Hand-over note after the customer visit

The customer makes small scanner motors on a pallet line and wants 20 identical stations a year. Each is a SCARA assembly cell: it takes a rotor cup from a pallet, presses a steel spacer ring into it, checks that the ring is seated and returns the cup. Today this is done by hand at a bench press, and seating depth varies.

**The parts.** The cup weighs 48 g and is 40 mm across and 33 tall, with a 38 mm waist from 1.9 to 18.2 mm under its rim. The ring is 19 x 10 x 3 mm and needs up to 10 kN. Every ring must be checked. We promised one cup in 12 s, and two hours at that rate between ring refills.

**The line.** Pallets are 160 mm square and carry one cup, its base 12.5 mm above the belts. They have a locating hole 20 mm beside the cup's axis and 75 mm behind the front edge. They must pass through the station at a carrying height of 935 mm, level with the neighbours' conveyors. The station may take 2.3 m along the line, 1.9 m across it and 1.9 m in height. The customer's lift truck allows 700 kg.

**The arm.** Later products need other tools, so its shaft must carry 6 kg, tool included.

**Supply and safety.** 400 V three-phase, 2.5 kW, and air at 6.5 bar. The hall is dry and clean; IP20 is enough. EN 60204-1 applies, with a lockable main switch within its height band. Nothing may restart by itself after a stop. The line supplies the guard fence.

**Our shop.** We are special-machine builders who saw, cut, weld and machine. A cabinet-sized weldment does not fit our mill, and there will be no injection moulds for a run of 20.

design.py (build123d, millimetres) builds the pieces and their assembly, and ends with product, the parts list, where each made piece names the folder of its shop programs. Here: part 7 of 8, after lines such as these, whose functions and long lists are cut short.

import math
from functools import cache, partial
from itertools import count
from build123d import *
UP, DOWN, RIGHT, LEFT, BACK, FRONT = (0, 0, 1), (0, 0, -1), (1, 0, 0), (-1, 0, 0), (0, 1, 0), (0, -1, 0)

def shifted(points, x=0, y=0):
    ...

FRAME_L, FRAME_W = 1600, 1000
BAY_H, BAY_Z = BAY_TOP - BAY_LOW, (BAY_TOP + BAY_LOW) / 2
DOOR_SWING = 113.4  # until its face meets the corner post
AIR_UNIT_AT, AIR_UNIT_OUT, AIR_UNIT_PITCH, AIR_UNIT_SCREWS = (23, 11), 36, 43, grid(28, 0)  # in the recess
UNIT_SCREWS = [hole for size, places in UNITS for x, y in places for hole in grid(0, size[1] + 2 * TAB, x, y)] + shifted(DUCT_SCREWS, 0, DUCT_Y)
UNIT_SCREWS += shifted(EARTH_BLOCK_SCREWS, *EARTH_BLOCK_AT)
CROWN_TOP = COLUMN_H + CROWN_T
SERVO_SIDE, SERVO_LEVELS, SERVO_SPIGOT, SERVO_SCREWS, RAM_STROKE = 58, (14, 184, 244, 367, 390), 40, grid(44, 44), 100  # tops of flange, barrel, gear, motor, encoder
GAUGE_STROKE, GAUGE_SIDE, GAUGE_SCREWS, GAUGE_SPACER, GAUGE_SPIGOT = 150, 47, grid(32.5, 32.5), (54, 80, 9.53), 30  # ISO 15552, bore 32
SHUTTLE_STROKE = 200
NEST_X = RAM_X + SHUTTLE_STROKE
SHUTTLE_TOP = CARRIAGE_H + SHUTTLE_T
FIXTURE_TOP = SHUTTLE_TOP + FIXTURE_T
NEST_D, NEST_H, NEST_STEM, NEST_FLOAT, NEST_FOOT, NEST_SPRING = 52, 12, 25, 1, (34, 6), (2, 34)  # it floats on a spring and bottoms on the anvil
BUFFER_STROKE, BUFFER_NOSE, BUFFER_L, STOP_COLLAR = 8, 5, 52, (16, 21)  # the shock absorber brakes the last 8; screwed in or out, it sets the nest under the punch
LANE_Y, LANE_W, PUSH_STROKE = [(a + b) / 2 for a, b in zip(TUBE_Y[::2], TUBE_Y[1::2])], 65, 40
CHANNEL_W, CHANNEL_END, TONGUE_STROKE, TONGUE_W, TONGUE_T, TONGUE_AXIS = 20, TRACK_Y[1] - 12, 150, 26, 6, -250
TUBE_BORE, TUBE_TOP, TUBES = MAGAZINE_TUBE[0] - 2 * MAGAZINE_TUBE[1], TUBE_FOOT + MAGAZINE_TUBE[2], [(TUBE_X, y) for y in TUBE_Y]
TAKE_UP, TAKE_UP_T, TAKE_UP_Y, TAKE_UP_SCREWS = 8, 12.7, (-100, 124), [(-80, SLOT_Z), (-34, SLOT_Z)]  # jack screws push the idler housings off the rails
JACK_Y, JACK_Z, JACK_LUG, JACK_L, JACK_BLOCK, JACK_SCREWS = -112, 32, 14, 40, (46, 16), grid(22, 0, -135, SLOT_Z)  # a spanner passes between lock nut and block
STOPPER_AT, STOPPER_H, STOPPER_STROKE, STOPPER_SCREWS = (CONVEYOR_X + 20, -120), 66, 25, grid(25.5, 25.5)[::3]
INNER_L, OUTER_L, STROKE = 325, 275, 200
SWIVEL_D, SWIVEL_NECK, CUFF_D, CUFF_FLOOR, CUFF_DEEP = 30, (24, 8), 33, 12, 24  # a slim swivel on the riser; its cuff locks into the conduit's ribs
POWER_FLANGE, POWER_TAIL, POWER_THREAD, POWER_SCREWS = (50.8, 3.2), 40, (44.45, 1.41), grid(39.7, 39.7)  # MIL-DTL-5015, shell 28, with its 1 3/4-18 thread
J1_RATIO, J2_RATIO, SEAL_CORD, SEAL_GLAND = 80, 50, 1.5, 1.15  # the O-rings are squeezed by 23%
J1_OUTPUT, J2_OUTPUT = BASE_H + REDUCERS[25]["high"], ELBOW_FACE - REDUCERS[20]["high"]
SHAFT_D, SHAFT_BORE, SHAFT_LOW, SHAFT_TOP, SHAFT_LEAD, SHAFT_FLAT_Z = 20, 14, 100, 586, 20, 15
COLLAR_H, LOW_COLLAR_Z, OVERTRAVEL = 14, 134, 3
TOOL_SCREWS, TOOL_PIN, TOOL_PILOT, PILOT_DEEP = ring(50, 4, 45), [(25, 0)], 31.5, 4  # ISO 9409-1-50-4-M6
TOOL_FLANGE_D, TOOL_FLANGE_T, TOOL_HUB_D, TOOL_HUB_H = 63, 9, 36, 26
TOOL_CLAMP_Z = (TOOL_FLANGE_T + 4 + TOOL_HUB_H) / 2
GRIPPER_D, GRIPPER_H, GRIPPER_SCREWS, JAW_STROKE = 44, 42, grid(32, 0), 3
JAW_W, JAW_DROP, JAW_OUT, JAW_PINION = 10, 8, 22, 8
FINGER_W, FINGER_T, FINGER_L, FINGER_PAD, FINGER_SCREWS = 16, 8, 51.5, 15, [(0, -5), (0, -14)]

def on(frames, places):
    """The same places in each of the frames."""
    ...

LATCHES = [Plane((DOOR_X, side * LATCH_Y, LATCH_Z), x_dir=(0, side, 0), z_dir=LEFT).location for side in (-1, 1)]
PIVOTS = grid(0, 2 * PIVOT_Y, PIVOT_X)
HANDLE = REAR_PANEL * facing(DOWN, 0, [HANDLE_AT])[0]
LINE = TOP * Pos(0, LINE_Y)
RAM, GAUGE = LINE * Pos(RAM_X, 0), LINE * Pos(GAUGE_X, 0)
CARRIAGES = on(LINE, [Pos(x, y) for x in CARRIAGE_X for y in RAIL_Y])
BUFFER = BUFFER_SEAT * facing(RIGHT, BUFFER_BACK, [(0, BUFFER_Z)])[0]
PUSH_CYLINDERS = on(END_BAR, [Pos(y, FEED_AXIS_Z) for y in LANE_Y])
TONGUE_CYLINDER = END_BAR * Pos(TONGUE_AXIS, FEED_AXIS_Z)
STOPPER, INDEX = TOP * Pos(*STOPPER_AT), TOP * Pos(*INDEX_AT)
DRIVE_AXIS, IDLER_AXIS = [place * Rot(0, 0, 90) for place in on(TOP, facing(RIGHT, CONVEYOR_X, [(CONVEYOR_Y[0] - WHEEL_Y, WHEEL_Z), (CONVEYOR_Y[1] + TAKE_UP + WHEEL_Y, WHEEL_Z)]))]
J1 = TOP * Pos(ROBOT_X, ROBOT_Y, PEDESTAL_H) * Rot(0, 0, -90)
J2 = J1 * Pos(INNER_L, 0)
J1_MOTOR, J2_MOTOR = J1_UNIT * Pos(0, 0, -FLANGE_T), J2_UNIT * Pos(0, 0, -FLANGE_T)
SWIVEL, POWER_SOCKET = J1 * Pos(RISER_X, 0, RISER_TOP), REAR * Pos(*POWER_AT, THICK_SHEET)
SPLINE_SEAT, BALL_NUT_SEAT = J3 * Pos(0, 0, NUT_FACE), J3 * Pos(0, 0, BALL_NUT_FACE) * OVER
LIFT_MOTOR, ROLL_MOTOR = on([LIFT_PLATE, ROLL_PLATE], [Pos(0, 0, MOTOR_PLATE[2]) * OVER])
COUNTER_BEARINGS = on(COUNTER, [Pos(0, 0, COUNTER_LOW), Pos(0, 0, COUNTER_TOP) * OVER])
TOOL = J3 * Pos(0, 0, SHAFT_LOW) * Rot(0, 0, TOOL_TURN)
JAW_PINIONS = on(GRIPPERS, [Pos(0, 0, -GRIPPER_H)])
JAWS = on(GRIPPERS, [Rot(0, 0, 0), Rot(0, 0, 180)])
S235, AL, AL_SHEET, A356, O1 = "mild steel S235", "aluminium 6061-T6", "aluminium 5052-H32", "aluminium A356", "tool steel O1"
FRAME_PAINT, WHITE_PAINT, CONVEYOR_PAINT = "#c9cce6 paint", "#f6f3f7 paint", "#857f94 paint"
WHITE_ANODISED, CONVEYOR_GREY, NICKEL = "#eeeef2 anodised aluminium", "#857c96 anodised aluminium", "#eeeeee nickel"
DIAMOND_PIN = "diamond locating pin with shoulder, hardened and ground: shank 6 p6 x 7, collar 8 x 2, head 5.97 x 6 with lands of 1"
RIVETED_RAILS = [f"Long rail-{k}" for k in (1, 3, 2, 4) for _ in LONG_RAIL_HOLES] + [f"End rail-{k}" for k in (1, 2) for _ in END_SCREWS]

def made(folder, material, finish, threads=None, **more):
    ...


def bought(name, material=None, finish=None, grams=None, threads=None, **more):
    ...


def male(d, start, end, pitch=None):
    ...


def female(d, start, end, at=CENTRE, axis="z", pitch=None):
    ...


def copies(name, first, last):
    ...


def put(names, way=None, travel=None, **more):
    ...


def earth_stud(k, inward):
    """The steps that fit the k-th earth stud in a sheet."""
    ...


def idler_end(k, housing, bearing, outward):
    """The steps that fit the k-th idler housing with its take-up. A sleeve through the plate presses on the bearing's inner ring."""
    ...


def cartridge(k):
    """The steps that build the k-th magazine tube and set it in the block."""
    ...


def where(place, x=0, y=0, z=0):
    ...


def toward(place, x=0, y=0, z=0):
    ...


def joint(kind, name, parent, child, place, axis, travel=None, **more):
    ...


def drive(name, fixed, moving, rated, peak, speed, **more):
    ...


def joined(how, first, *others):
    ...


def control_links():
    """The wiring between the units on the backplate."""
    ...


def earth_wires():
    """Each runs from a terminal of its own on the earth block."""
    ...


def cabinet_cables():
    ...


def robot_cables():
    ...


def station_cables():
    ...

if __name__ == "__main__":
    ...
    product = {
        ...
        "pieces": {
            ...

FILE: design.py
            "Robot plug": bought("keyed circular angled plug MS3108 28-12, 26 poles, 500 V 13 A, with coupling ring and cable clamp", "aluminium", "nickel", 190, female(POWER_THREAD[0], 8, 22, pitch=POWER_THREAD[1])),
            "Signal plug": bought("keyed circular plug, 24 poles, 60 V 1 A, with coupling ring", "zinc", "nickel", 42, female(18, 5, 16, pitch=1)),
            "Tool plate": made("tool_plate", AL, WHITE_ANODISED),
            "Tool flange": bought("flanged shaft clamp, bore 20, face ISO 9409-1-50-4-M6", "aluminium", "aluminium", 90,
                                  female(6, 0, TOOL_FLANGE_T, TOOL_SCREWS) + female(4, 0.75, 11, [(13.5, TOOL_CLAMP_Z)], "y") + female(4, -SHAFT_D / 2, -TOOL_HUB_D / 2, [(0, SHAFT_FLAT_Z)], "x")),
            "Tool pin": bought(DIAMOND_PIN, "steel", "ground steel", 3.1),
            "Tool screw": bought("ISO4762 M6x12", finish="zinc steel"),
            "Gripper pin": bought("ISO2338 3x10"),
            "Gripper": bought("two-jaw gripper with air cylinder 25 and rack set, 60 N, opened at 5 bar, closed by its spring, with end switches", "aluminium", "aluminium", 130, female(4, 0, -10, GRIPPER_SCREWS)),
            "Jaw": bought("two-jaw gripper with air cylinder 25 and rack set, 60 N, opened at 5 bar, closed by its spring, with end switches", "steel", "blackened steel", 18, female(3, JAW_OUT, JAW_OUT - 9, shifted(FINGER_SCREWS, 0, -GRIPPER_H), "y")),
            "Jaw pinion": bought("two-jaw gripper with air cylinder 25 and rack set, 60 N, opened at 5 bar, closed by its spring, with end switches", "steel", "steel", 2.5),
            "Gripper screw": bought("ISO4762 M4x12", finish="zinc steel"),
            "Rotor cup": bought("workpiece: rotor cup of a scanner motor", "aluminium", "#77777b anodised aluminium", 48),
            "Finger": made("finger", "acetal (POM)", "light grey plastic"),
            "Finger screw": bought("ISO4762 M3x14", finish="zinc steel"),
            "Tool clamp screw": bought("ISO4762 M4x14", finish="zinc steel"),
            "Tool set screw": bought("ISO4026 M4x8", finish="zinc steel"),
            "Conveyor rail": made("conveyor_rail", "aluminium 6063-T6", CONVEYOR_GREY),
            "Right housing": made("right_housing", AL, CONVEYOR_GREY),
            "Left housing": made("left_housing", AL, CONVEYOR_GREY),
            "Housing screw": bought("ISO4762 M6x30", finish="zinc steel"),
            "Wheel bearing outer": bought("BEARING 6004"),
            "Wheel bearing inner": bought("BEARING 6004"),
            "Belt wheel": made("belt_wheel", AL, "aluminium"),
            "Conveyor belt": bought("antistatic flat belt 25 x 1.5, endless", "rubber", "black rubber", 170, flexible=True),
            "Housing cover": made("housing_cover", "steel DC01", CONVEYOR_PAINT),
            "Housing cover screw": bought("ISO7380 M4x8", finish="zinc steel"),
            "Slot nut": bought("T-slot nut for profile, slot 8, M6", "steel", "zinc steel", 12, female(6, -5.5, 2)),
            "Take-up plate": made("take_up_plate", AL, CONVEYOR_GREY),
            "Jack block": made("jack_block", AL, CONVEYOR_GREY, female(6, JACK_Y - JACK_LUG, JACK_Y, [(JACK_Z, TAKE_UP_T / 2)], "x")),
            "Idler screw": bought("ISO4762 M6x25", finish="zinc steel"),
            "Take-up screw": bought("ISO4762 M6x20", finish="zinc steel"),
            "Jack screw": bought("ISO4026 M6x40", finish="zinc steel"),
            "Jack nut": bought("ISO4035 M6"),
            "Nose cap": made("nose_cap", "acetal (POM)", "#857f94 plastic"),
            "Nose screw": bought("ISO10642 M4x16", finish="zinc steel"),
            "Pallet sensor": bought("inductive sensor on its bracket, 8 range, 24 V 0.5 W", "PBT and steel", "dark grey plastic", 35),
            "Pallet sensor screw": bought("ISO4762 M6x10", finish="zinc steel"),
            "Drive shaft": made("drive_shaft", "steel C45", "steel"),
            "Idler shaft": made("idler_shaft", "steel C45", "steel"),
            "Key": bought("parallel key 6 x 6 x 22, DIN 6885 A", "steel C45", "steel", 6),
            "Conveyor tie": made("conveyor_tie", S235, "zinc steel"),
            "Tie screw": bought("ISO4762 M6x12", finish="zinc steel"),
            "Catch box lid": made("catch_box_lid", S235, CONVEYOR_PAINT),
            "Catch box": made("catch_box", S235, CONVEYOR_PAINT),
            "Catch box screw": bought("ISO4762 M4x12", finish="zinc steel"),
            "Catch box plug": bought("ribbed end plug for tube 127 x 50.8", "LDPE", "#857f94 plastic", 22),
            "Gear adapter": made("gear_adapter", AL, CONVEYOR_GREY),
            "Adapter screw": bought("ISO4762 M6x25", finish="zinc steel"),
            "Gearbox": bought("worm gear motor 400 V 200 W, 30 to 1, 47 rpm, 25 N m, hollow shaft 20, with thermal protector", "aluminium", "#e9e7e4 paint", 1500),
            "Gear output": bought("worm gear motor 400 V 200 W, 30 to 1, 47 rpm, 25 N m, hollow shaft 20, with thermal protector", "steel and bronze", "blackened steel", 450),
            "Motor neck": bought("worm gear motor 400 V 200 W, 30 to 1, 47 rpm, 25 N m, hollow shaft 20, with thermal protector", "aluminium", "#6f6d6a paint", 400),
            "Conveyor motor": bought("worm gear motor 400 V 200 W, 30 to 1, 47 rpm, 25 N m, hollow shaft 20, with thermal protector", "aluminium and steel", "#1d3578 paint", 3900),
            "Terminal box": bought("worm gear motor 400 V 200 W, 30 to 1, 47 rpm, 25 N m, hollow shaft 20, with thermal protector", "aluminium", "#2c92cc paint", 250),
            "Gearbox screw": bought("ISO4762 M6x75", finish="zinc steel"),
            "Pallet stop": bought("stopper air cylinder 20 x 25 with end switches, raised by its spring, lowered by air with 115 N at 6 bar", "aluminium", "aluminium", 150),
            "Stop rod": bought("stopper air cylinder 20 x 25 with end switches, raised by its spring, lowered by air with 115 N at 6 bar", "steel", "chrome", 70),
            "Index cylinder": bought("double-acting pin air cylinder 20 x 25 with tapered locating pin and end switches, 188 N at 6 bar", "aluminium", "aluminium", 150),
            "Index rod": bought("double-acting pin air cylinder 20 x 25 with tapered locating pin and end switches, 188 N at 6 bar", "steel", "chrome", 70),
            "Pallet stop screw": bought("ISO4762 M5x70", finish="zinc steel"),
            "Fan panel": made("fan_panel", "steel DC01", FRAME_PAINT),
            "Outlet panel": made("outlet_panel", "steel DC01", FRAME_PAINT),
            "Fan duct": made("fan_duct", "steel DC01", FRAME_PAINT),
            "Fan": bought("axial fan 205, 230 V 35 W, with thermal protector, lead out at the side", "aluminium", "black paint", 1100),
            "Fan guard": bought("wire finger guard 205, gaps of 6", "steel", "zinc steel", 120),
            "Fan spacer": bought("spacer sleeve 3.4 x 7 x 50", "steel", "zinc steel", 11.5),
            "Fan screw": bought("ISO4762 M3x65", finish="zinc steel"),
            "Front panel": made("front_panel", "steel DC01", FRAME_PAINT),
            "Rear panel": made("rear_panel", "steel DC01", FRAME_PAINT),
            "Switch handle": bought("door coupling handle 22 for a main switch, red on yellow, for padlocks", "PA6", "yellow plastic", 35, male(22, 0, -16, 1)),
            "Switch knob": bought("door coupling handle 22 for a main switch, red on yellow, for padlocks", "PA6", "red plastic", 45),
            "Switch shaft": bought("four-pole main switch and circuit breaker 400 V 16 A, with type B residual current trip and extension shaft", "steel", "zinc steel", 48),
            "Gland": bought("cable gland M20 x 1.5 with strain relief", "PA6", "dark grey plastic", 12, male(20, 0, -10, 1.5)),
            "Gland nut": bought("lock nut M20 x 1.5", "PA6", "dark grey plastic", 2, female(20, 0, 4, pitch=1.5)),
            "End panel": made("end_panel", "steel DC01", FRAME_PAINT),
            "Stop button": bought("emergency stop button 22, two opening contacts, 24 V 2 A", "PA6", "red plastic", 45, male(22, 0, -12, 1)),
            "Reset button": bought("lit push button 22, one closing contact, 24 V 2 A", "PA6", "blue plastic", 35, male(22, 0, -12, 1)),
            "Start button": bought("lit push button 22, one closing contact, 24 V 2 A", "PA6", "green plastic", 35, male(22, 0, -12, 1)),
            "Halt button": bought("push button 22, one opening contact, 24 V 2 A", "PA6", "black plastic", 30, male(22, 0, -12, 1)),
            "Mode switch": bought("key switch 22 for manual and automatic, two channels, 24 V 2 A", "PA6", "black plastic", 60, male(22, 0, -12, 1)),
            "Pendant socket": bought("keyed circular panel socket M20 for the teach pendant, 17 poles, 60 V 2 A", "zinc", "nickel", 30, male(20, 0, -12, 1) + male(22, 3, 16, 1)),
            "Bridging plug": bought("keyed circular bridging plug, 17 poles, 60 V 2 A, with coupling ring", "zinc", "nickel", 55, female(22, 5, 16, pitch=1)),
            "Filter fan": bought("filter fan 255 for a 224 cutout, 230 V 35 W, 180 m3/h, with mat, finger guard, plug and thermal protector", "ABS V0 and aluminium", "light grey plastic", 1900),
            "Filter fan screw": bought("ISO7380 M4x12", finish="zinc steel"),
            "Filter fan nut": bought("ISO4032 M4"),
            "Button nut": bought("lock nut M22 x 1", "PA6", "black plastic", 1.5, female(22, 0, 5, pitch=1)),
            "Panel screw": bought("ISO7380 M5x12", finish="zinc steel"),
            "Panel pin": bought("shoulder screw 6 x 10, M5, ISO 7379", "steel", "blackened steel", 6, male(5, 0, -9.5)),
            "Front door": made("front_door", "steel DC01", FRAME_PAINT),
            "Recess": made("recess", "steel DC01", FRAME_PAINT),
            "Grommet": bought("rubber grommet for a 14 hole, bore 8", "rubber", "black rubber", 1.5),
            "Air unit": bought("air preparation unit G1/4, flow from right to left: filter-regulator with gauge, lubricator, lockable shut-off and venting valve, 10 bar", "aluminium and PC", "#a9a9ad paint", 750, female(4, 0, 12, AIR_UNIT_SCREWS)),
            "Air unit screw": bought("ISO4762 M4x10", finish="zinc steel"),
            "Rear door": made("rear_door", "steel DC01", FRAME_PAINT),
            "Lock": bought("quarter-turn cam lock 19, grip 48", "zinc", "chrome", 70, male(19, 0, 47, 1)),
            "Lock nut": bought("panel nut M19 x 1", "brass", "nickel", 5, female(19, 0, 4, pitch=1)),
            "Lock cam": bought("quarter-turn cam lock 19, grip 48", "zinc", "chrome", 55),
            "Door washer": bought("nylon washer 8.4 x 16 x 2", "PA6", "white plastic", 0.3),
            "Pivot screw": bought("shoulder screw 8 x 4, M6, ISO 7379", "steel", "blackened steel", 9, male(6, 0, -9.5)),
        },
        "bodies": {
            "frame": ["Top plate-1"],
            "shuttle": [*copies("Carriage", 1, 4), *copies("Carriage seal", 1, 8), "Rodless slider-1", "Shuttle tail-1", *copies("Tail screw", 1, 8), "Shuttle plate-1",
                "Fixture dowel-1", "Diamond pin-1", *copies("Carriage pin", 1, 2), "Nest spring-1", *copies("Shuttle screw", 1, 8), *copies("Link screw", 1, 2), "Fixture plate-1", *copies("Fixture screw", 1, 2),
                "Clamp knob-1", "Drive dog-1", "Dog pin-1", "Diamond pin-2", "Driver-1", *copies("Dog screw", 1, 4)],
            "nest": ["Nest-1", "Nest foot-1", "Nest screw-1"],
            "buffer": ["Buffer plunger-1"],
            "pusher 1": ["Pusher piston-1", "Pusher nut-1", "Pusher nut-4", "Pusher-1"],
            "pusher 2": ["Pusher piston-2", "Pusher nut-2", "Pusher nut-5", "Pusher-2"],
            "pusher 3": ["Pusher piston-3", "Pusher nut-3", "Pusher nut-6", "Pusher-3"],
            "tongue": ["Tongue piston-1", *copies("Tongue nut", 1, 2), "Tongue-1", "Tongue lug-1", *copies("Lug screw", 1, 2)],
            "ram": ["Servo ram-1", "Load cell-1", *copies("Ram rod", 1, 2), "Ram plate-1", *copies("Rod screw", 1, 2), "Punch holder-1", *copies("Holder screw", 1, 4), "Punch-1",
                "Punch screw-1", "Punch plunger-1"],
            "gauge head": ["Gauge piston-1", "Cage bottom-1", "Gauge sleeve-1", *copies("Sleeve screw", 1, 4), "Probe-1", "Probe tip-1", *copies("Cage post", 1, 4), *copies("Cage screw", 1, 8),
                "Floating joint-1", *copies("Gauge rod", 1, 2), "Cage top-1", *copies("Rod screw", 3, 4), *copies("Collar", 1, 2), *copies("Collar screw", 1, 2)],
            "shoulder rotor": ["Shoulder rotor-1", "Shoulder wave generator-1", "Generator screw-1"],
            "inner arm": ["Shoulder flexspline-1", "Elbow flexspline-1", "Inner arm-1", *copies("Elbow output screw", 1, 8), "Elbow cap-1", *copies("Cap screw", 1, 20), "Bumper-4",
                "Bumper sleeve-4", "Stop screw-3", *copies("Shoulder output screw", 1, 8), "Shoulder cap-1"],
            "outer arm": ["Chassis-1", "Elbow motor-1", "Motor seal-2", *copies("Motor screw", 5, 8), "Elbow seal-1", "Elbow circular spline-1", *copies("Elbow ring screw", 1, 8), "Bumper-3",
                "Bumper sleeve-3", "Elbow stop screw-1", "Spline nut ring-1", *copies("Nut screw", 1, 12), "Counter bracket-1", *copies("Counter bearing outer", 1, 2),
                *copies("Plate screw", 1, 2), *copies("Motor plate", 1, 2), *copies("Wrist motor", 1, 2), *copies("Wrist motor screw", 1, 4), *copies("Motor plate screw", 1, 8),
                "First belt-1", "Roll belt-1", "Bridge dowel-1", "Small diamond pin-1", "Nut bridge-1", "Ball nut ring-1", *copies("Bridge screw", 1, 4), "Lift stop-1", *copies("Lift stop screw", 1, 3), "Lift belt-1",
                "Nut cover-1", *copies("Cover screw", 1, 7), "Arm cover-1", "Top panel-1", "Conduit elbow-1", "Elbow nut-1", "Lamp-1", "Brake button-1", *copies("Air port", 3, 5),
                *copies("Panel nut", 3, 7), "User socket-1", *copies("Board screw", 9, 10), *copies("Small nut", 1, 2), *copies("Top panel screw", 1, 6),
                "Earth screw-5", "Earth nut-5", *copies("Earth washer", 7, 9), *copies("Earth lug", 7, 9), *copies("Earth stud", 3, 4)],
            "elbow rotor": ["Elbow rotor-1", "Elbow wave generator-1", "Generator screw-2"],
            "spline nut": ["Spline nut-1", "Roll pulley-1", *copies("Pulley screw", 1, 6)],
            "countershaft": [*copies("Counter bearing inner", 1, 2), "Bearing spacer-1", "Countershaft-1", "Counter pinion-1", "Counter wheel-1", "Counter nut-1"],
            "roll rotor": ["Wrist rotor-1", "Roll pinion-1", "Pinion screw-1"],
            "lift rotor": ["Wrist rotor-2", "Lift pinion-1", "Pinion screw-2"],
            "ball nut": ["Ball nut-1", "Lift pulley-1", *copies("Pulley screw", 7, 10)],
            "shaft": ["Shaft-1", *copies("Collar", 3, 4), *copies("Collar screw", 3, 4), "Tool plate-1", "Tool flange-1", *copies("Tool screw", 1, 4), *copies("Gripper", 1, 2),
                *copies("Gripper screw", 1, 4), *copies("Rotor cup", 1, 2), "Tool clamp screw-1", "Tool set screw-1", "Tool pin-1", *copies("Gripper pin", 1, 2), "Low cushion-1", "High cushion-1"],
            "jaw 1": ["Jaw-1", "Finger-1", *copies("Finger screw", 1, 2)],
            "mate 1": ["Jaw-2", "Finger-2", *copies("Finger screw", 3, 4)],
            "jaw 2": ["Jaw-3", "Finger-3", *copies("Finger screw", 5, 6)],
            "mate 2": ["Jaw-4", "Finger-4", *copies("Finger screw", 7, 8)],
            "pinion 1": ["Jaw pinion-1"],
            "pinion 2": ["Jaw pinion-2"],
            "idler shaft": ["Wheel bearing inner-1", "Wheel bearing inner-4", "Belt wheel-1", "Belt wheel-4", "Idler shaft-1", *copies("Key", 3, 4)],
            "drive shaft": [*copies("Wheel bearing inner", 2, 3), *copies("Belt wheel", 2, 3), "Drive shaft-1", "Key-1", "Key-2", "Key-5", "Gear output-1"],
            "stop rod": ["Stop rod-1"],
            "conduit cuff": ["Swivel cuff-1"],
            "index rod": ["Index rod-1"],
            "front door": ["Front door-1", "Recess-1", *copies("Grommet", 1, 2), "Air unit-1", *copies("Air unit screw", 1, 2), "Lock-1", "Lock nut-1"],
            "rear door": ["Rear door-1", "Lock-2", "Lock nut-2"],
            "main switch": ["Switch knob-1", "Switch shaft-1"],
            "front cam": ["Lock cam-1"],
            "rear cam": ["Lock cam-2"],
        },
        "joins": [
            # The frame and the pedestal are MIG-welded; control box, trays, ducts and recess are tacked by TIG.
            *joined("weld", "Corner post-1", "Foot plate-1", "Long rail-1", "Long rail-3", "End rail-1", "End rail-2", "Post cap-1", "Lifting boss-1", "Link pad-1"),
            *joined("weld", "Corner post-2", "Foot plate-2", "Long rail-2", "Long rail-4", "End rail-1", "End rail-2", "Post cap-2", "Lifting boss-3", "Link pad-3"),
            *joined("weld", "Corner post-3", "Foot plate-3", "Long rail-1", "Long rail-3", "Door rail-1", "Door rail-2", "Post cap-3", "Lifting boss-2", "Link pad-2"),
            *joined("weld", "Corner post-4", "Foot plate-4", "Long rail-2", "Long rail-4", "Door rail-1", "Door rail-2", "Post cap-4", "Lifting boss-4", "Link pad-4"),
            *joined("weld", "Long rail-1", "Foot plate-1", "Foot plate-3", "Mid post-1", "Floor sheet-1"),
            *joined("weld", "Long rail-2", "Foot plate-2", "Foot plate-4", "Mid post-2", "Floor sheet-2"),
            *joined("weld", "Long rail-3", "Mid post-1", "End rail-3", "End rail-4", "Long pad-1"),
            *joined("weld", "Long rail-4", "Mid post-2", "End rail-3", "End rail-4", "Long pad-2"),
            *joined("weld", "Long rail-5", "End rail-1", "Door rail-1", "Floor sheet-1", "Floor sheet-2"),
            *joined("weld", "Mid post-3", "Door rail-1", "Door rail-2", "Door stop-1", "Door stop-2"),
            *joined("weld", "Control box-1", "Long rail-2", "Long rail-4", *copies("Mounting bar", 1, 2), *copies("Tray spur", 1, 2)),
            *joined("weld", "Cable tray-1", *copies("End rail", 3, 4), *copies("Tray spur", 1, 2)),
            *[[pad, rail, "weld"] for pad, rail in zip(copies("Cross pad", 1, 4), [*copies("End rail", 2, 4), "Door rail-2"])],
            *joined("weld", "Pedestal tube-1", "Pedestal foot-1", "Pedestal head-1"),
            ["Fan duct-1", "Fan panel-1", "weld"],
            ["Fan duct-2", "Outlet panel-1", "weld"],
            ["Recess-1", "Front door-1", "weld"],
            *[[f"Catch box lid-{k}", f"Catch box-{k}", "weld"] for k in (1, 2)],
            *[[f"Rivet nut-{k + 1}", rail, "crimp"] for k, rail in enumerate(RIVETED_RAILS)],
            *[[f"Pivot nut-{k + 1}", f"Door rail-{k // 2 + 1}", "crimp"] for k in range(4)],
            *joined("snap", "Top plate-1", *copies("Large bush", 1, 3), "Middle bush-1", *copies("Small bush", 1, 2)),
            *[[f"Catch box plug-{k}", f"Catch box-{k}", "press"] for k in (1, 2)],
            *joined("press", "Top plate-1", *copies("Pedestal dowel", 1, 2), *copies("Rail pin", 1, 2), *copies("Feeder dowel", 1, 2)),
            *joined("press", "Feeder deck-1", "Feeder dowel-3", "Diamond pin-3"),
            *joined("press", "Chassis-1", "Bridge dowel-1", "Small diamond pin-1"),
            *joined("press", "Tool plate-1", "Tool pin-1", *copies("Gripper pin", 1, 2)),
            *joined("press", "Pedestal head-1", *copies("Base dowel", 1, 2)),
            *joined("press", "Shuttle plate-1", "Fixture dowel-1", "Diamond pin-1", *copies("Carriage pin", 1, 2), "Dog pin-1", "Diamond pin-2"),
            *joined("press", "Counter bracket-1", *copies("Counter bearing outer", 1, 2)),
            *[[f"Wheel bearing outer-{k + 1}", housing, "press"] for k, housing in enumerate(["Right housing-1", "Left housing-1", "Right housing-2", "Left housing-2"])],
            *joined("press", "Drive shaft-1", "Wheel bearing inner-2", "Wheel bearing inner-3", "Belt wheel-2", "Belt wheel-3", "Key-1", "Key-2", "Key-5"),
            *joined("press", "Idler shaft-1", "Wheel bearing inner-1", "Wheel bearing inner-4", "Belt wheel-1", "Belt wheel-4", "Key-3", "Key-4"),
            ["Punch plunger-1", "Punch-1", "glue"],  # retaining compound, in the hardened pilot
            *[[f"Tube cap-{k}", f"Magazine tube-{k}", "glue"] for k in range(1, len(TUBES) + 1)],  # retaining compound
            *joined("press", "Shaft-1", "Low cushion-1", "High cushion-1"),
            *joined("tie", "Column-2", *copies("Cable tie", 1, 3)),
            *[[f"Collar-{k}", f"Gauge rod-{k}", "clamp"] for k in (1, 2)],
            *joined("clamp", "Shaft-1", "Collar-3", "Collar-4", "Tool flange-1"),
        ],
        # Ranges are those of the axes themselves. The controller's limits keep the arm out of the press and the tool above the table,
        # and let gauge and ram come down only with the shuttle run in; the guard round the cell belongs to the line
        # J3 works from 0 to -200; the rest of its range is overtravel. The shoulder's bumpers meet at 134 degrees.
        "joints": [
            joint("hinge", "shoulder", "frame", "inner arm", J1 * Pos(0, 0, J1_OUTPUT - 10), UP, [-132, 132]),
            joint("hinge", "elbow", "inner arm", "outer arm", J2 * Pos(0, 0, J2_OUTPUT + 10), UP, [-150, 150]),
            joint("hinge", "roll", "outer arm", "spline nut", SPLINE_SEAT, UP, [-360, 360]),
            joint("slide", "lift", "spline nut", "shaft", SPLINE_SEAT, UP, [-STROKE - OVERTRAVEL, OVERTRAVEL]),
            joint("hinge", "shoulder rotor", "frame", "shoulder rotor", J1_MOTOR, UP),
            joint("hinge", "elbow rotor", "outer arm", "elbow rotor", J2_MOTOR, UP),
            joint("hinge", "ball nut", "outer arm", "ball nut", BALL_NUT_SEAT, UP),
            joint("hinge", "lift rotor", "outer arm", "lift rotor", LIFT_MOTOR, UP),
            joint("hinge", "countershaft", "outer arm", "countershaft", COUNTER_BEARINGS[0], UP),
            joint("hinge", "roll rotor", "outer arm", "roll rotor", ROLL_MOTOR, UP),
            *[joint("slide", name, "shaft", name, place, toward(place, y=1), [0, JAW_STROKE]) for name, place in zip(("jaw 1", "mate 1", "jaw 2", "mate 2"), on(JAWS, [Pos(0, 0, 5 - GRIPPER_H)]))],
            *[joint("hinge", f"pinion {k + 1}", "shaft", f"pinion {k + 1}", place * Pos(0, 0, 10), UP) for k, place in enumerate(JAW_PINIONS)],
            joint("slide", "shuttle", "frame", "shuttle", CARRIAGES[0], RIGHT, [-SHUTTLE_STROKE, 0]),
            joint("slide", "nest", "shuttle", "nest", LINE * Pos(NEST_X, 0, SHUTTLE_TOP), UP, [-NEST_FLOAT, 0]),
            joint("slide", "buffer", "frame", "buffer", BUFFER * Pos(0, 0, -BUFFER_NOSE), RIGHT, [-BUFFER_STROKE, 0]),
            joint("slide", "ram", "frame", "ram", RAM * Pos(0, 0, CROWN_TOP), UP, [-RAM_STROKE, 0]),
            joint("slide", "gauge", "frame", "gauge head", GAUGE * Pos(0, 0, CROWN_TOP), UP, [-GAUGE_STROKE, 0]),
            joint("slide", "tongue", "frame", "tongue", TONGUE_CYLINDER, RIGHT, [0, TONGUE_STROKE]),
            *[joint("slide", f"pusher {k + 1}", "frame", f"pusher {k + 1}", place, RIGHT, [0, PUSH_STROKE]) for k, place in enumerate(PUSH_CYLINDERS)],
            joint("hinge", "conveyor", "frame", "drive shaft", DRIVE_AXIS, RIGHT),
            joint("hinge", "idler", "frame", "idler shaft", IDLER_AXIS, RIGHT),
            joint("hinge", "conduit swivel", "frame", "conduit cuff", SWIVEL * Pos(0, 0, SWIVEL_NECK[1]), UP, holds_by="load"),
            joint("slide", "pallet stop", "frame", "stop rod", STOPPER, UP, [-STOPPER_STROKE, 0]),
            joint("slide", "index", "frame", "index rod", INDEX, UP, [0, STOPPER_STROKE]),
            joint("hinge", "front door", "frame", "front door", Pos(*PIVOTS[0], BAY_Z), DOWN, [0, DOOR_SWING], after={"front lock": 90}, holds_by="hand"),
            joint("hinge", "rear door", "frame", "rear door", Pos(*PIVOTS[1], BAY_Z), UP, [0, DOOR_SWING], after={"rear lock": 90}, holds_by="hand"),
            joint("hinge", "main switch", "frame", "main switch", HANDLE, BACK, [0, 90], holds_by=["Switch handle-1", "Switch knob-1"]),
            joint("hinge", "front lock", "front door", "front cam", LATCHES[0], LEFT, [0, 90], holds_by=["Lock-1", "Lock cam-1"]),
            joint("hinge", "rear lock", "rear door", "rear cam", LATCHES[1], RIGHT, [0, 90], holds_by=["Lock-2", "Lock cam-2"]),
        ],
        "stops": [
            {"joint": "nest", "at": 0, "between": ["Nest foot-1", "Shuttle plate-1"]},
            {"joint": "nest", "at": -NEST_FLOAT, "between": ["Nest-1", "Shuttle plate-1"]},
            {"joint": "shuttle", "at": -SHUTTLE_STROKE, "between": ["Drive dog-1", "Stop collar-1"]},
            {"joint": "shuttle", "at": 0, "between": ["Rodless slider-1", "Rodless cylinder-1"]},
            {"joint": "gauge", "at": -GAUGE_STROKE, "between": ["Collar-1", "Gauge bush-1"]},
            {"joint": "lift", "at": OVERTRAVEL, "between": ["Low cushion-1", "Spline nut-1"]},
            {"joint": "lift", "at": -STROKE - OVERTRAVEL, "between": ["High cushion-1", "Lift stop-1"]},
            {"joint": "front door", "at": 0, "between": ["Front door-1", "Door stop-1"]},
            {"joint": "rear door", "at": 0, "between": ["Rear door-1", "Door stop-2"]},
        ],
        "couples": [
            {"follows": "shoulder rotor", "drive": "shoulder", "ratio": -J1_RATIO, "between": ["Shoulder wave generator-1", "Shoulder flexspline-1"], "unit": True},
            {"follows": "elbow rotor", "drive": "elbow", "ratio": J2_RATIO, "between": ["Elbow wave generator-1", "Elbow flexspline-1"], "unit": True},
            # The ball nut also turns with the roll, degree for degree, so that the shaft keeps its height
            {"follows": "ball nut", "drive": "lift", "ratio": -360 / SHAFT_LEAD, "between": ["Ball nut-1", "Shaft-1"], "unit": True},
            {"follows": "lift rotor", "drive": "ball nut", "between": ["Lift pinion-1", "Lift pulley-1"], "belt": "Lift belt-1"},
            {"follows": "countershaft", "drive": "roll", "between": ["Counter pinion-1", "Roll pulley-1"], "belt": "Roll belt-1"},
            {"follows": "roll rotor", "drive": "countershaft", "between": ["Roll pinion-1", "Counter wheel-1"], "belt": "First belt-1"},
            *[{"follows": f"pinion {k}", "drive": f"jaw {k}", "ratio": math.degrees(2 / JAW_PINION), "between": [f"Jaw pinion-{k}", f"Jaw-{2 * k - 1}"], "unit": True} for k in (1, 2)],
            *[{"follows": f"mate {k}", "drive": f"pinion {k}", "ratio": math.radians(JAW_PINION / 2), "between": [f"Jaw-{2 * k}", f"Jaw pinion-{k}"], "unit": True} for k in (1, 2)],
            {"follows": "idler", "drive": "conveyor", "between": ["Belt wheel-4", "Belt wheel-3"], "belt": "Conveyor belt-2"},
        ],
        "followers": [{"joint": "buffer", "between": ["Buffer plunger-1", "Drive dog-1"], "toward": 1}],
        "springs": [{"copy": "Nest spring-1", "from": ["shuttle", where(LINE, NEST_X, 0, SHUTTLE_TOP)], "to": ["nest", where(LINE, NEST_X, 0, FIXTURE_TOP + NEST_FLOAT)]}],
        "drives": [
            drive("shoulder", "Shoulder motor-1", "Shoulder rotor-1", 63, 137, 420),
            drive("elbow", "Elbow motor-1", "Elbow rotor-1", 25, 56, 720),
            drive("lift", "Wrist motor-2", "Wrist rotor-2", 135, 400, 1100, brake=True, **{"with": "roll"}),
            drive("roll", "Wrist motor-1", "Wrist rotor-1", 3.4, 10, 2000, brake=True),
            drive("jaw 1", "Gripper-1", "Jaw-1", 60, 60, 100),
            drive("jaw 2", "Gripper-2", "Jaw-3", 60, 60, 100),
            drive("shuttle", "Rodless cylinder-1", "Rodless slider-1", 295, 295, 300),
            drive("ram", "Servo cylinder-1", "Servo ram-1", 10000, 13000, 30, brake=True),
            # With the air dumped, the gauge's closed-centre valve holds the head where it is.
            drive("gauge", "Gauge cylinder-1", "Gauge piston-1", 415, 483, 300),
            drive("tongue", "Tongue cylinder-1", "Tongue piston-1", 158, 188, 300),
            *[drive(f"pusher {k}", f"Pusher cylinder-{k}", f"Pusher piston-{k}", 104, 121, 200) for k in (1, 2, 3)],
            drive("conveyor", "Gearbox-1", "Gear output-1", 25, 40, 280),
            # With the air dumped, the stop stands up, 9.5 over the belts, and the pin's closed-centre valve keeps it where it is.
            drive("pallet stop", "Pallet stop-1", "Stop rod-1", 115, 115, 200),
            drive("index", "Index cylinder-1", "Index rod-1", 141, 188, 200),
        ],
        # The speeds hold for the rated 2 kg. Toward 6 kg the controller lowers speed and acceleration, to keep the reducers' tilting moments under 156 and 91 N m.
        "tools": [{"on": "Shaft-1", "at": where(TOOL), "payload_kg": 6}],
        # Supply: 400 V three-phase with neutral and earth, 16 A, by the first gland to the main switch and the filter. The switch is worked and locked from outside the rear panel.
        # The cord's earth core goes straight to the earth block. From there one wire each goes to the studs on backplate, top plate and control box, and on the rear, outlet
        # and end panels, and to filter, supplies and drives; by the terminal rail, the power plug and the conduit to the arm's chassis, and from a second stud there to its top panel.
        # The block's spare terminals take the earth cores of both fans and the conveyor motor.
        #   230 V, 16 A: through contactors 1 and 2 in series to five 6 A breakers, spread over the phases, and from each by its own lead to a servo drive (2.8 A, 8.4 A peak).
        #   230 V, 2 A each: from the filter by the supply breakers to both power supplies and both fans.
        #   400 V, 0.7 A: through contactors 1 and 2, the motor protector and contactor 3 to the conveyor motor, whose thermal protector lies in that contactor's coil.
        #   24 V, 5 A, supply 1, by the terminal rail: controller, safety controller, contactor coils, valves, sensors, switches, probe, lamps, pendant, and the drives' logic along their bus cable.
        #   24 V, 5 A, supply 2: the brakes of lift, roll and ram, switched by their drives; by the terminal rail, the button on the arm that frees those of lift and roll.
        #   3.6 V, 0.2 mA: the battery board keeps the four robot encoders counting, by the signal socket.
        # Drives 1 to 4 feed shoulder, elbow, lift and roll by the terminal rail and the two robot plugs; drive 5 feeds the ram. Each motor has a power lead, which
        # also carries its brake, and an encoder lead. Of the power plug's 26 poles twelve carry the phases, one the earth, and eight the brakes, lamp and button, with five left
        # empty between 230 V and 24 V. Eight poles of the signal plug go to the user socket, and on to the grippers' switches.
        # Load cell, probe, cup, ring and pallet sensors, all end switches, the pressure switch and the start and halt buttons are inputs of the controller, which also switches the valves.
        # The line's network (fourth gland) and the teach pendant end on it too. The mode switch, the reset button and the pendant's stop and enabling switches are inputs of the
        # safety controller; without the pendant, the bridging plug closes its stop circuit.
        # The stop button and the line's guard circuit (second gland) open both channels of the safety controller. At once it drops the dump valve and has the controller drop contactor 3 and brake
        # all axes; 0.5 s later it takes the drives' torque off and drops contactors 1 and 2 (stop category 1). The brakes then close, and the dynamic brakes short the motors.
        # Nothing restarts by itself: with the stop released and the guard shut, the reset button gives power and air back, and the start button then begins the cycle.
        # Air, 6.5 bar: by the third gland to filter, regulator, lubricator and shut-off valve, at 5 to 6 bar to the manifold, and from its eleven valves to cylinders, air jet and grippers;
        # all exhausts go to the cleaner. After a dump the soft-start valve lets in 0.14 l/s until 3 bar stand, so that an emptied shuttle creeps to its end at under 0.2 m/s (0.1 J, against
        # the shock absorber's 5). No valve is switched before the pressure switch closes, at 4.5 bar, and the cycle halts if it opens.
        # Cables run in the wiring duct, leave the box by its four sealed windows and the gland in its roof, lie in the trays, and go up the press in ties and clips.
        "cables": [*control_links(), *earth_wires(), *cabinet_cables(), *robot_cables(), *station_cables()],
        "order": [
            {"group": "frame", "steps": [
                put(["Long rail-1"]),
                put(["Foot plate-1", "Foot plate-3"], DOWN, 30),
                put(["Corner post-1", "Corner post-3"], UP, 80),
                put(["End rail-1", "Door rail-1"], UP, 80),
                put(["Long rail-5"], UP, 80),
                put(["Foot plate-2", "Foot plate-4"], DOWN, 30),
                put(["Corner post-2", "Corner post-4"], UP, 80),
                put(["Long rail-2"], UP, 80),
                put(copies("Floor sheet", 1, 2), UP, 40),
                put(copies("Mid post", 1, 3), UP, 40),
                put(["Control box-1"], UP, 40),
                put(copies("Mounting bar", 1, 2), BACK, 230),
                put(copies("Long rail", 3, 4), UP, 80),
                put(["End rail-2", "End rail-3", "End rail-4", "Door rail-2"], UP, 80),
                put(["Cable tray-1"], DOWN, 60),
                put(copies("Tray spur", 1, 2), UP, 100),
                put(copies("Post cap", 1, 4), UP, 20),
                put(copies("Long pad", 1, 2), UP, 20),
                put(copies("Cross pad", 1, 4), UP, 20),
                put(copies("Lifting boss", 1, 2), FRONT, 60),
                put(copies("Lifting boss", 3, 4), BACK, 60),
                put(copies("Link pad", 1, 2), FRONT, 30),
                put(copies("Link pad", 3, 4), BACK, 30),
                put(copies("Door stop", 1, 2), RIGHT, 60),
            ]},
            put(["@frame"]),
            put(copies("Pivot nut", 1, 2), UP, 16),
            put(copies("Pivot nut", 3, 4), DOWN, 16),
            put(copies("Rivet nut", 1, 5), path=[(0, 0, 16), (0, -60, 0)]),
            put(copies("Rivet nut", 6, 10), path=[(0, 0, -16), (0, -60, 0)]),
            put(copies("Rivet nut", 11, 20), BACK, 16),
            put(copies("Rivet nut", 21, 24), LEFT, 16),
            put(copies("Foot nut", 1, 4), DOWN, 30),
            put(copies("Foot", 1, 4), DOWN, 140),
            # The front panels show no screws: they are fixed from inside while the frame is open, and stay on.
            {"group": "inlet panel", "steps": [
                put(["Fan panel-1"]),
                put(["Fan duct-1"], BACK, 30),
            ]},
            put(["@inlet panel"], FRONT, 80),
            put(["Front panel-1"], FRONT, 50),
            put(copies("Panel screw", 1, 5), path=[(0, 0, 14), (0, 150, 0), (FRAME_L, 0, 0)]),
            put(copies("Panel pin", 1, 5), path=[(0, 0, -16), (0, 150, 0), (FRAME_L, 0, 0)]),

            put(["Roof gland-1"], UP, 30),
            put(["Roof gland nut-1"], DOWN, 15),
            put(["Top plate-1"], UP, 30),
            *[put([copy], DOWN, 150) for copy in copies("Top plate screw", 1, 12)],
            put(copies("Large bush", 1, 3), UP, 25),
            put(["Middle bush-1"], UP, 25),
            put(copies("Small bush", 1, 2), UP, 25),
            put(copies("Entry seal", 1, 2), BACK, 260),
            put(["Entry seal-3"], LEFT, 12),
            put(["Entry seal-4"], RIGHT, 12),
            *earth_stud(1, RIGHT),
            put(["Valve manifold-1"], RIGHT, 400),
            put(copies("Valve screw", 1, 2), RIGHT, 13),
            put(copies("Valve nut", 1, 2), LEFT, 12),
            put(["Exhaust cleaner-1"], DOWN, 15),
            {"group": "controls", "steps": [
                put(["Backplate-1"]),
                put(copies("Servo drive", 1, 5), BACK, 60),
                put(["Motion controller-1"], BACK, 60),
                put(copies("Power supply", 1, 2), BACK, 60),
                put(["Safety controller-1"], BACK, 60),
                put(["Terminal rail-1"], BACK, 60),
                put(["Breaker-1", "Switch shaft-1"], BACK, 60),
                put(["Line filter-1"], BACK, 60),
                put(copies("Contactor", 1, 3), BACK, 60),
                put(["Motor protector-1"], BACK, 60),
                put(["Drive breakers-1"], BACK, 60),
                put(["Supply breakers-1"], BACK, 60),
                put(["Wiring duct-1"], BACK, 60),
                put(["Earth block-1"], BACK, 60),
                put(copies("Unit screw", 1, len(UNIT_SCREWS)), BACK, 11),
                put(["Earth lug-1"], BACK, 20),
                put(["Earth washer-1"], BACK, 20),
                put(["Earth stud-1"], BACK, 11),
            ]},
            put(["@controls"], BACK, 230),
            put(copies("Backplate screw", 1, 4), BACK, 13),
            *[put([copy], path=[(0, 0, -100), (600, 0, 0)]) for copy in ("Earth lug-2", "Earth washer-2", "Earth stud-2")],
            put(copies("Rail pin", 1, 2), UP, 20),
            put(copies("Rail", 1, 2), UP, 30),
            put(copies("Rail screw", 1, 18), UP, 28),
            put(["Anvil-1"], UP, 40),
            put(copies("Anvil screw", 1, 2), UP, 38),
            put(["Carriage-1", "Carriage seal-1", "Carriage seal-2"], RIGHT, 350),
            put(["Carriage-2", "Carriage seal-3", "Carriage seal-4"], RIGHT, 350),
            put(["Carriage-3", "Carriage seal-5", "Carriage seal-6"], RIGHT, 120),
            put(["Carriage-4", "Carriage seal-7", "Carriage seal-8"], RIGHT, 120),
            put(["Rodless cylinder-1", "Rodless slider-1"], UP, 60),
            put(copies("Rodless screw", 1, 4), UP, 48),
            put(["Shuttle tail-1"], UP, 20),
            put(copies("Tail screw", 1, 8), UP, 15),
            {"group": "shuttle top", "steps": [
                put(["Shuttle plate-1"]),
                put(["Fixture dowel-1", "Diamond pin-1"], UP, 30),
                put(copies("Carriage pin", 1, 2), DOWN, 20),
                put(["Nest spring-1"], UP, 30),
                put(["Nest-1"], UP, 60),
                put(["Nest foot-1"], DOWN, 10),
                put(["Nest screw-1"], DOWN, 19),
            ]},
            put(["@shuttle top"], UP, 40),
            put(copies("Shuttle screw", 1, 8), UP, 28),
            put(copies("Link screw", 1, 2), UP, 28),
            put(["Fixture plate-1"], UP, 40),
            put(copies("Fixture screw", 1, 2), UP, 28),
            put(["Clamp knob-1"], UP, 40),
            put(["Dog pin-1", "Diamond pin-2"], UP, 20),
            put(["Drive dog-1"], UP, 30),
            put(["Driver-1"], UP, 30),
            put(copies("Dog screw", 1, 4), UP, 17),
            put(["Buffer block-1"], UP, 80),
            put(copies("Buffer screw", 1, 2), UP, 23),
            put(["Buffer-1", "Buffer plunger-1"], LEFT, 60),
            put(["Stop collar-1"], RIGHT, 35),
            put(["Buffer nut-1"], LEFT, 25),
            {"group": "feeder stand", "steps": [
                put(["Feeder deck-1"]),
                put(["Feeder dowel-3", "Diamond pin-3"], UP, 20),
                put(copies("Feeder leg", 1, 4), DOWN, 20),
                put(copies("Leg screw", 1, 4), UP, 23),
                put(copies("Leg bar", 1, 2), DOWN, 20),
                put(copies("Leg screw", 5, 8), DOWN, 23),
            ]},
            put(copies("Feeder dowel", 1, 2), UP, 20),
            put(["@feeder stand"], UP, 60),
            put(copies("Leg screw", 9, 12), UP, 23),
            put(["Track-1"], UP, 30),
            put(copies("Track screw", 1, 4), UP, 28),
            put(["End bar-1"], LEFT, 30),
            put(copies("End bar screw", 1, 4), LEFT, 28),
            put([*copies("Pusher cylinder", 1, 3), *copies("Pusher piston", 1, 3)], LEFT, 50),
            put(["Tongue cylinder-1", "Tongue piston-1"], LEFT, 60),
            put(copies("Pusher nut", 1, 3), RIGHT, 20),
            put(copies("Pusher", 1, 3), path=[(14, 0, 0), (0, 0, 40)]),
            put(copies("Pusher nut", 4, 6), RIGHT, 12),
            put(["Tongue nut-1"], RIGHT, 26),
            {"group": "tongue", "steps": [
                put(["Tongue-1"]),
                put(["Tongue lug-1"], UP, 20),
                put(copies("Lug screw", 1, 2), UP, 28),
            ]},
            put(["@tongue"], path=[(24, 0, 0), (0, 0, 50)]),
            put(["Tongue nut-2"], RIGHT, 14),
            put(["Channel lid-1"], UP, 20),
            put(copies("Lid screw", 1, 3), UP, 13),
            put(["Ring sensor-1"], UP, 10),
            put(["Sensor nut-1"], UP, 30),
            put(["Magazine-1"], UP, 30),
            put(copies("Magazine screw", 1, 3), UP, 28),
            *[step for k in range(1, len(TUBES) + 1) for step in cartridge(k)],
            put(copies("Tube screw", 1, 6), LEFT, 9),
            put(["Air jet-1"], BACK, 15),
            put(["Sensor post-1"], UP, 30),
            put(["Cup sensor-1"], UP, 30),
            put(["Sensor screw-1"], UP, 13),
            put(copies("Column", 1, 4), UP, 40),
            *[put([f"Column {piece}-{k}"], DOWN, 170) for k in range(1, 5) for piece in ("washer", "screw")],
            put(copies("Cable tie", 1, 3), in_place="tied"),
            {"group": "press top", "steps": [
                put(["Crown-1"]),
                put(copies("Cable clip", 1, 2), UP, 20),
                put(copies("Clip screw", 1, 2), UP, 15),
                put(copies("Ram bush", 1, 2), UP, 70),
                put(copies("Bush screw", 1, 8), UP, 15),
                put(copies("Gauge bush", 1, 2), UP, 70),
                put(copies("Bush screw", 9, 16), UP, 15),
                put(["Servo cylinder-1", "Servo ram-1"], UP, 200),
                put(copies("Servo screw", 1, 4), DOWN, 38),
                put(["Gauge spacer-1"], UP, 20),
                put(["Gauge cylinder-1", "Gauge piston-1"], UP, 70),
                put(copies("Gauge cylinder screw", 1, 4), DOWN, 48),
                put(["Load cell-1"], DOWN, 30),
                put(copies("Ram rod", 1, 2), UP, 260),
                put(["Ram plate-1"], DOWN, 20),
                put(copies("Rod screw", 1, 2), DOWN, 28),
                put(["Punch holder-1"], DOWN, 20),
                put(copies("Holder screw", 1, 4), DOWN, 43),
                put(["Punch-1"], DOWN, 40),
                put(["Punch screw-1"], FRONT, 9),
                put(["Punch plunger-1"], RIGHT, 10),
                put(["Floating joint-1"], DOWN, 30),
                put(copies("Gauge rod", 1, 2), UP, 120),
                put(["Cage top-1"], DOWN, 20),
                put(copies("Rod screw", 3, 4), DOWN, 28),
                {"group": "gauge cage", "steps": [
                    put(["Cage bottom-1"]),
                    put(["Gauge sleeve-1"], DOWN, 20),
                    put(copies("Sleeve screw", 1, 4), UP, 28),
                    put(["Probe-1"], UP, 100),
                    put(["Probe tip-1"], DOWN, 15),
                    put(copies("Cage post", 1, 4), UP, 20),
                    put(copies("Cage screw", 1, 4), DOWN, 23),
                ]},
                put(["@gauge cage"], DOWN, 30),
                *[put([copy], UP, 32) for copy in copies("Cage screw", 5, 8)],
                put(copies("Collar", 1, 2), UP, 80),
                *[put([copy], FRONT, 35) for copy in copies("Collar screw", 1, 2)],
            ]},
            put(["@press top"], UP, 420),
            put(copies("Column nut", 1, 4), UP, 30),
            put(copies("Column nut", 5, 8), UP, 30),
            {"group": "pedestal", "steps": [
                put(["Pedestal foot-1"]),
                put(["Pedestal tube-1"], UP, 20),
                put(["Pedestal head-1"], UP, 20),
            ]},
            put(copies("Pedestal dowel", 1, 2), UP, 30),
            put(["@pedestal"], UP, 40),
            *[put([copy], UP, 45) for copy in copies("Pedestal screw", 1, 4)],
            put(copies("Base dowel", 1, 2), UP, 30),
            {"group": "robot", "steps": [
                put(["Base-1"]),
                {"group": "shoulder drive", "steps": [
                    put(["Motor flange-1"]),
                    put(["Motor seal-1"], DOWN, 10),
                    put(["Shoulder motor-1", "Shoulder rotor-1"], DOWN, 50),
                    put(copies("Motor screw", 1, 4), DOWN, 19),
                    put(["Shoulder wave generator-1"], UP, 40),
                    put(["Generator screw-1"], UP, 15),
                ]},
                put(["@shoulder drive"], UP, 160),
                put(["Shoulder seal-1"], UP, 30),
                put(["Shoulder circular spline-1", "Shoulder flexspline-1"], UP, 40),
                put(copies("Shoulder ring screw", 1, 8), UP, 48),
                put(copies("Bumper", 1, 2), UP, 20),
                put(copies("Bumper sleeve", 1, 2), UP, 20),
                put(copies("Stop screw", 1, 2), UP, 33),
                put(["Riser gland-1"], UP, 30),
                put(["Riser-1"], UP, 40),
                put(["Conduit swivel-1", "Swivel cuff-1"], UP, 25),
                {"group": "rear plate", "steps": [
                    put(["Rear plate-1"]),
                    put(["Robot socket-1", "Signal socket-1"], BACK, 25),
                    put(copies("Socket screw", 1, 4), BACK, 25),
                    put(["Signal nut-1"], FRONT, 20),
                    put(copies("Air port", 1, 2), BACK, 25),
                    put(copies("Panel nut", 1, 2), FRONT, 20),
                    put(copies("Standoff", 1, 4), FRONT, 15),
                    put(copies("Board screw", 1, 4), BACK, 9),
                    put(["Battery board-1"], FRONT, 15),
                    put(copies("Board screw", 5, 8), FRONT, 9),
                ]},
                put(["@rear plate"], BACK, 50),
                put(copies("Rear plate screw", 1, 4), BACK, 11),
                {"group": "arms", "steps": [
                    put(["Chassis-1"]),
                    {"group": "elbow motor", "steps": [
                        put(["Elbow motor-1", "Elbow rotor-1"]),
                        put(["Motor seal-2"], DOWN, 40),
                        put(["Elbow wave generator-1"], DOWN, 40),
                        put(["Generator screw-2"], DOWN, 15),
                    ]},
                    put(["@elbow motor"], UP, 90),
                    put(copies("Motor screw", 5, 8), UP, 19),
                    put(["Elbow seal-1"], DOWN, 30),
                    put(["Elbow circular spline-1", "Elbow flexspline-1"], DOWN, 40),
                    put(copies("Elbow ring screw", 1, 8), DOWN, 28),
                    put(["Bumper-3"], DOWN, 20),
                    put(["Bumper sleeve-3"], DOWN, 20),
                    put(["Elbow stop screw-1"], DOWN, 38),
                    put(["Inner arm-1"], DOWN, 50),
                    put(copies("Elbow output screw", 1, 8), DOWN, 23),
                    put(["Elbow cap-1"], DOWN, 15),
                    put(copies("Cap screw", 1, 4), DOWN, 11),
                    put(["Bumper-4"], DOWN, 20),
                    put(["Bumper sleeve-4"], DOWN, 20),
                    put(["Stop screw-3"], DOWN, 33),
                ]},
                put(["@arms"], UP, 60),
                put(copies("Shoulder output screw", 1, 8), UP, 28),
                put(["Shoulder cap-1"], UP, 15),
                put(copies("Cap screw", 5, 20), UP, 11),
                put(["Spline nut ring-1", "Spline nut-1"], UP, 110),
                put(copies("Nut screw", 1, 6), UP, 17),
                put(["Roll pulley-1"], UP, 50),
                put(copies("Pulley screw", 1, 6), UP, 21),
                {"group": "countershaft", "steps": [
                    put(["Counter bracket-1"]),
                    put(["Counter bearing outer-1", "Counter bearing inner-1"], DOWN, 15),
                    put(["Bearing spacer-1"], UP, 30),
                    put(["Counter bearing outer-2", "Counter bearing inner-2"], UP, 15),
                    put(["Countershaft-1"], UP, 80),
                    # All three endless belts go round the countershaft. They are hung on it here, the top one first, and each other pulley is then lowered into its loop.
                    put(["Lift belt-1"], in_place="threaded"),
                    put(["Counter pinion-1"], DOWN, 40),
                    put(["Roll belt-1"], in_place="threaded"),
                    put(["Counter wheel-1"], DOWN, 20),
                    put(["First belt-1"], in_place="threaded"),
                    put(["Counter nut-1"], DOWN, 15),
                ]},
                put(["@countershaft"], UP, 80),
                put(copies("Plate screw", 1, 2), UP, 19),
                {"group": "roll motor", "steps": [
                    put(["Motor plate-1"]),
                    put(["Wrist motor-1", "Wrist rotor-1"], UP, 40),
                    put(copies("Wrist motor screw", 1, 2), UP, 13),
                    put(["Roll pinion-1"], DOWN, 30),
                    put(["Pinion screw-1"], FRONT, 8),
                ]},
                put(["@roll motor"], UP, 70),
                put(copies("Motor plate screw", 1, 4), UP, 15),
                put(copies("Earth lug", 8, 9), UP, 40),
                put(copies("Earth washer", 8, 9), UP, 40),
                put(copies("Earth stud", 3, 4), UP, 40),
                {"group": "lift motor", "steps": [
                    put(["Motor plate-2"]),
                    put(["Wrist motor-2", "Wrist rotor-2"], UP, 40),
                    put(copies("Wrist motor screw", 3, 4), UP, 13),
                    put(["Lift pinion-1"], DOWN, 30),
                    put(["Pinion screw-2"], FRONT, 8),
                ]},
                put(["@lift motor"], UP, 70),
                put(copies("Motor plate screw", 5, 8), UP, 15),
                {"group": "ball nut", "steps": [
                    put(["Nut bridge-1"]),
                    put(["Ball nut ring-1", "Ball nut-1"], DOWN, 60),
                    put(copies("Nut screw", 7, 12), DOWN, 17),
                    put(["Lift pulley-1"], DOWN, 20),
                    put(copies("Pulley screw", 7, 10), DOWN, 21),
                ]},
                put(["Bridge dowel-1", "Small diamond pin-1"], UP, 20),
                put(["@ball nut"], UP, 50),
                put(copies("Bridge screw", 1, 4), UP, 28),
                put(["Lift stop-1"], UP, 40),
                put(copies("Lift stop screw", 1, 3), UP, 15),
                put(["Shaft-1"], DOWN, 400),
                put(["Nut cover-1"], DOWN, 150),
                put(copies("Cover screw", 1, 3), DOWN, 40),
                {"group": "cover", "steps": [
                    put(["Arm cover-1"]),
                    {"group": "top panel", "steps": [
                        put(["Top panel-1"]),
                        put(["Conduit elbow-1"], UP, 25),
                        put(["Elbow nut-1"], DOWN, 20),
                        put(["Lamp-1"], UP, 25),
                        put(["Brake button-1"], UP, 25),
                        put(copies("Air port", 3, 5), UP, 25),
                        put(copies("Panel nut", 3, 7), DOWN, 20),
                        *earth_stud(5, DOWN),
                        put(["User socket-1"], (0, -0.326, 0.946), 20),
                        put(copies("Board screw", 9, 10), (0, -0.326, 0.946), 9),
                        put(copies("Small nut", 1, 2), (0, 0.326, -0.946), 12),
                    ]},
                    put(["@top panel"], UP, 40),
                    put(copies("Top panel screw", 1, 4), UP, 15),
                    put(copies("Top panel screw", 5, 6), (0, -0.326, 0.946), 15),
                ]},
                put(["@cover"], UP, 300),
                put(copies("Cover screw", 4, 7), UP, 15),
                put(["Low cushion-1"], DOWN, 100),
                put(["High cushion-1"], UP, 30),
                put(["Collar-3"], DOWN, 60),
                put(["Collar-4"], UP, 30),
                put(copies("Collar screw", 3, 4), LEFT, 19),
            ]},
            put(["@robot"], UP, 40),
            put(copies("Base bolt", 1, 4), UP, 28),
            put(["Robot plug-1", "Signal plug-1"], BACK, 25),
            {"group": "tool", "steps": [
                put(["Tool plate-1"]),
                put(["Tool pin-1"], UP, 20),
                put(copies("Gripper pin", 1, 2), DOWN, 15),
                put(["Tool flange-1"], UP, 20),
                put(copies("Tool screw", 1, 4), DOWN, 19),
                put([*copies("Gripper", 1, 2), *copies("Jaw", 1, 4), *copies("Jaw pinion", 1, 2)], DOWN, 20),
                put(copies("Gripper screw", 1, 4), UP, 15),
                put(["Finger-1"], (0.139, 0.99, 0), 20),
                put(copies("Finger screw", 1, 2), (0.139, 0.99, 0), 17),
                put(["Finger-3"], (-0.139, -0.99, 0), 20),
                put(copies("Finger screw", 5, 6), (-0.139, -0.99, 0), 17),
                put(["Rotor cup-1"], (-0.139, -0.99, 0), 45),
                put(["Rotor cup-2"], (0.139, 0.99, 0), 45),
                put(["Finger-2"], (-0.139, -0.99, 0), 20),
                put(copies("Finger screw", 3, 4), (-0.139, -0.99, 0), 17),
                put(["Finger-4"], (0.139, 0.99, 0), 20),
                put(copies("Finger screw", 7, 8), (0.139, 0.99, 0), 17),
            ]},
            put(["@tool"], DOWN, 30),
            put(["Tool clamp screw-1"], (-0.139, -0.99, 0), 17),
            put(["Tool set screw-1"], (-0.99, 0.139, 0), 11),
            {"group": "conveyor", "steps": [
                {"group": "far side", "steps": [
                    put(["Conveyor rail-1"]),
                    put(["Slot nut-2"], FRONT, 420),
                    put(["Slot nut-1"], FRONT, 80),
                    put(["Slot nut-3"], BACK, 580),
                    put(["Slot nut-4"], BACK, 80),
                    put(copies("Slot nut", 9, 12), BACK, 170),
                    put(["Left housing-1"], FRONT, 30),
                    put(copies("Housing screw", 1, 2), FRONT, 35),
                    put(["Wheel bearing outer-2", "Wheel bearing inner-2"], RIGHT, 60),
                    *idler_end(1, "Right housing-1", 1, LEFT),
                ]},
                put(["@far side"]),
                {"group": "drive axle", "steps": [
                    put(["Drive shaft-1"]),
                    put(copies("Key", 1, 2), UP, 15),
                    put(["Belt wheel-2"], LEFT, 60),
                    put(["Belt wheel-3"], RIGHT, 140),
                ]},
                put(["@drive axle"], RIGHT, 70),
                {"group": "idler axle", "steps": [
                    put(["Idler shaft-1"]),
                    put(copies("Key", 3, 4), UP, 15),
                    put(["Belt wheel-1"], LEFT, 60),
                    put(["Belt wheel-4"], RIGHT, 60),
                ]},
                put(["@idler axle"], RIGHT, 70),
                # Both belts go on slack, with the idler housings run back; the jack screws then tension and track them.
                put(["Conveyor belt-1"], in_place="threaded"),
                put(copies("Housing cover", 1, 2), DOWN, 80),
                put(copies("Housing cover screw", 1, 6), RIGHT, 12),
                put(copies("Conveyor tie", 1, 4), RIGHT, 30),
                put(copies("Tie screw", 1, 4), RIGHT, 15),
                {"group": "near side", "steps": [
                    put(["Conveyor rail-2"]),
                    put(copies("Slot nut", 17, 18), FRONT, 780),
                    put(["Slot nut-6"], FRONT, 420),
                    put(["Slot nut-5"], FRONT, 80),
                    put(["Slot nut-7"], BACK, 580),
                    put(["Slot nut-8"], BACK, 80),
                    put(copies("Slot nut", 13, 16), BACK, 170),
                    put(copies("Pallet sensor", 1, 2), LEFT, 30),
                    put(copies("Pallet sensor screw", 1, 2), LEFT, 13),
                    put(["Right housing-2"], FRONT, 30),
                    put(copies("Housing screw", 3, 4), FRONT, 35),
                    put(["Wheel bearing outer-3", "Wheel bearing inner-3"], LEFT, 60),
                ]},
                put(["@near side"], RIGHT, 200),
                put(copies("Tie screw", 5, 8), LEFT, 15),
                put(["Conveyor belt-2"], in_place="threaded"),
                *idler_end(2, "Left housing-2", 4, RIGHT),
                put(copies("Housing cover", 3, 4), DOWN, 80),
                put(copies("Housing cover screw", 7, 12), LEFT, 12),
                put(copies("Nose cap", 1, 4), UP, 30),
                put(copies("Nose screw", 1, 8), UP, 19),
                put(["Key-5"], UP, 15),
                {"group": "far catch box", "steps": [
                    put(["Catch box-1"]),
                    put(["Catch box lid-1"], UP, 20),
                ]},
                put(["@far catch box"], DOWN, 20),
                {"group": "near catch box", "steps": [
                    put(["Catch box-2"]),
                    put(["Catch box lid-2"], UP, 20),
                ]},
                put(["@near catch box"], DOWN, 20),
                put(copies("Catch box screw", 1, 4), DOWN, 180),
                put(copies("Catch box plug", 1, 2), DOWN, 20),
                put(["Gear adapter-1"], RIGHT, 110),
                put(copies("Adapter screw", 1, 4), RIGHT, 28),
                put(["Gearbox-1", "Gear output-1", "Motor neck-1", "Conveyor motor-1", "Terminal box-1"], RIGHT, 90),
                put(copies("Gearbox screw", 1, 4), RIGHT, 78),
            ]},
            put(["@conveyor"], UP, 130),
            put(copies("Tie screw", 9, 12), UP, 15),
            put(["Pallet stop-1", "Stop rod-1"], UP, 130),
            put(["Index cylinder-1", "Index rod-1"], UP, 130),
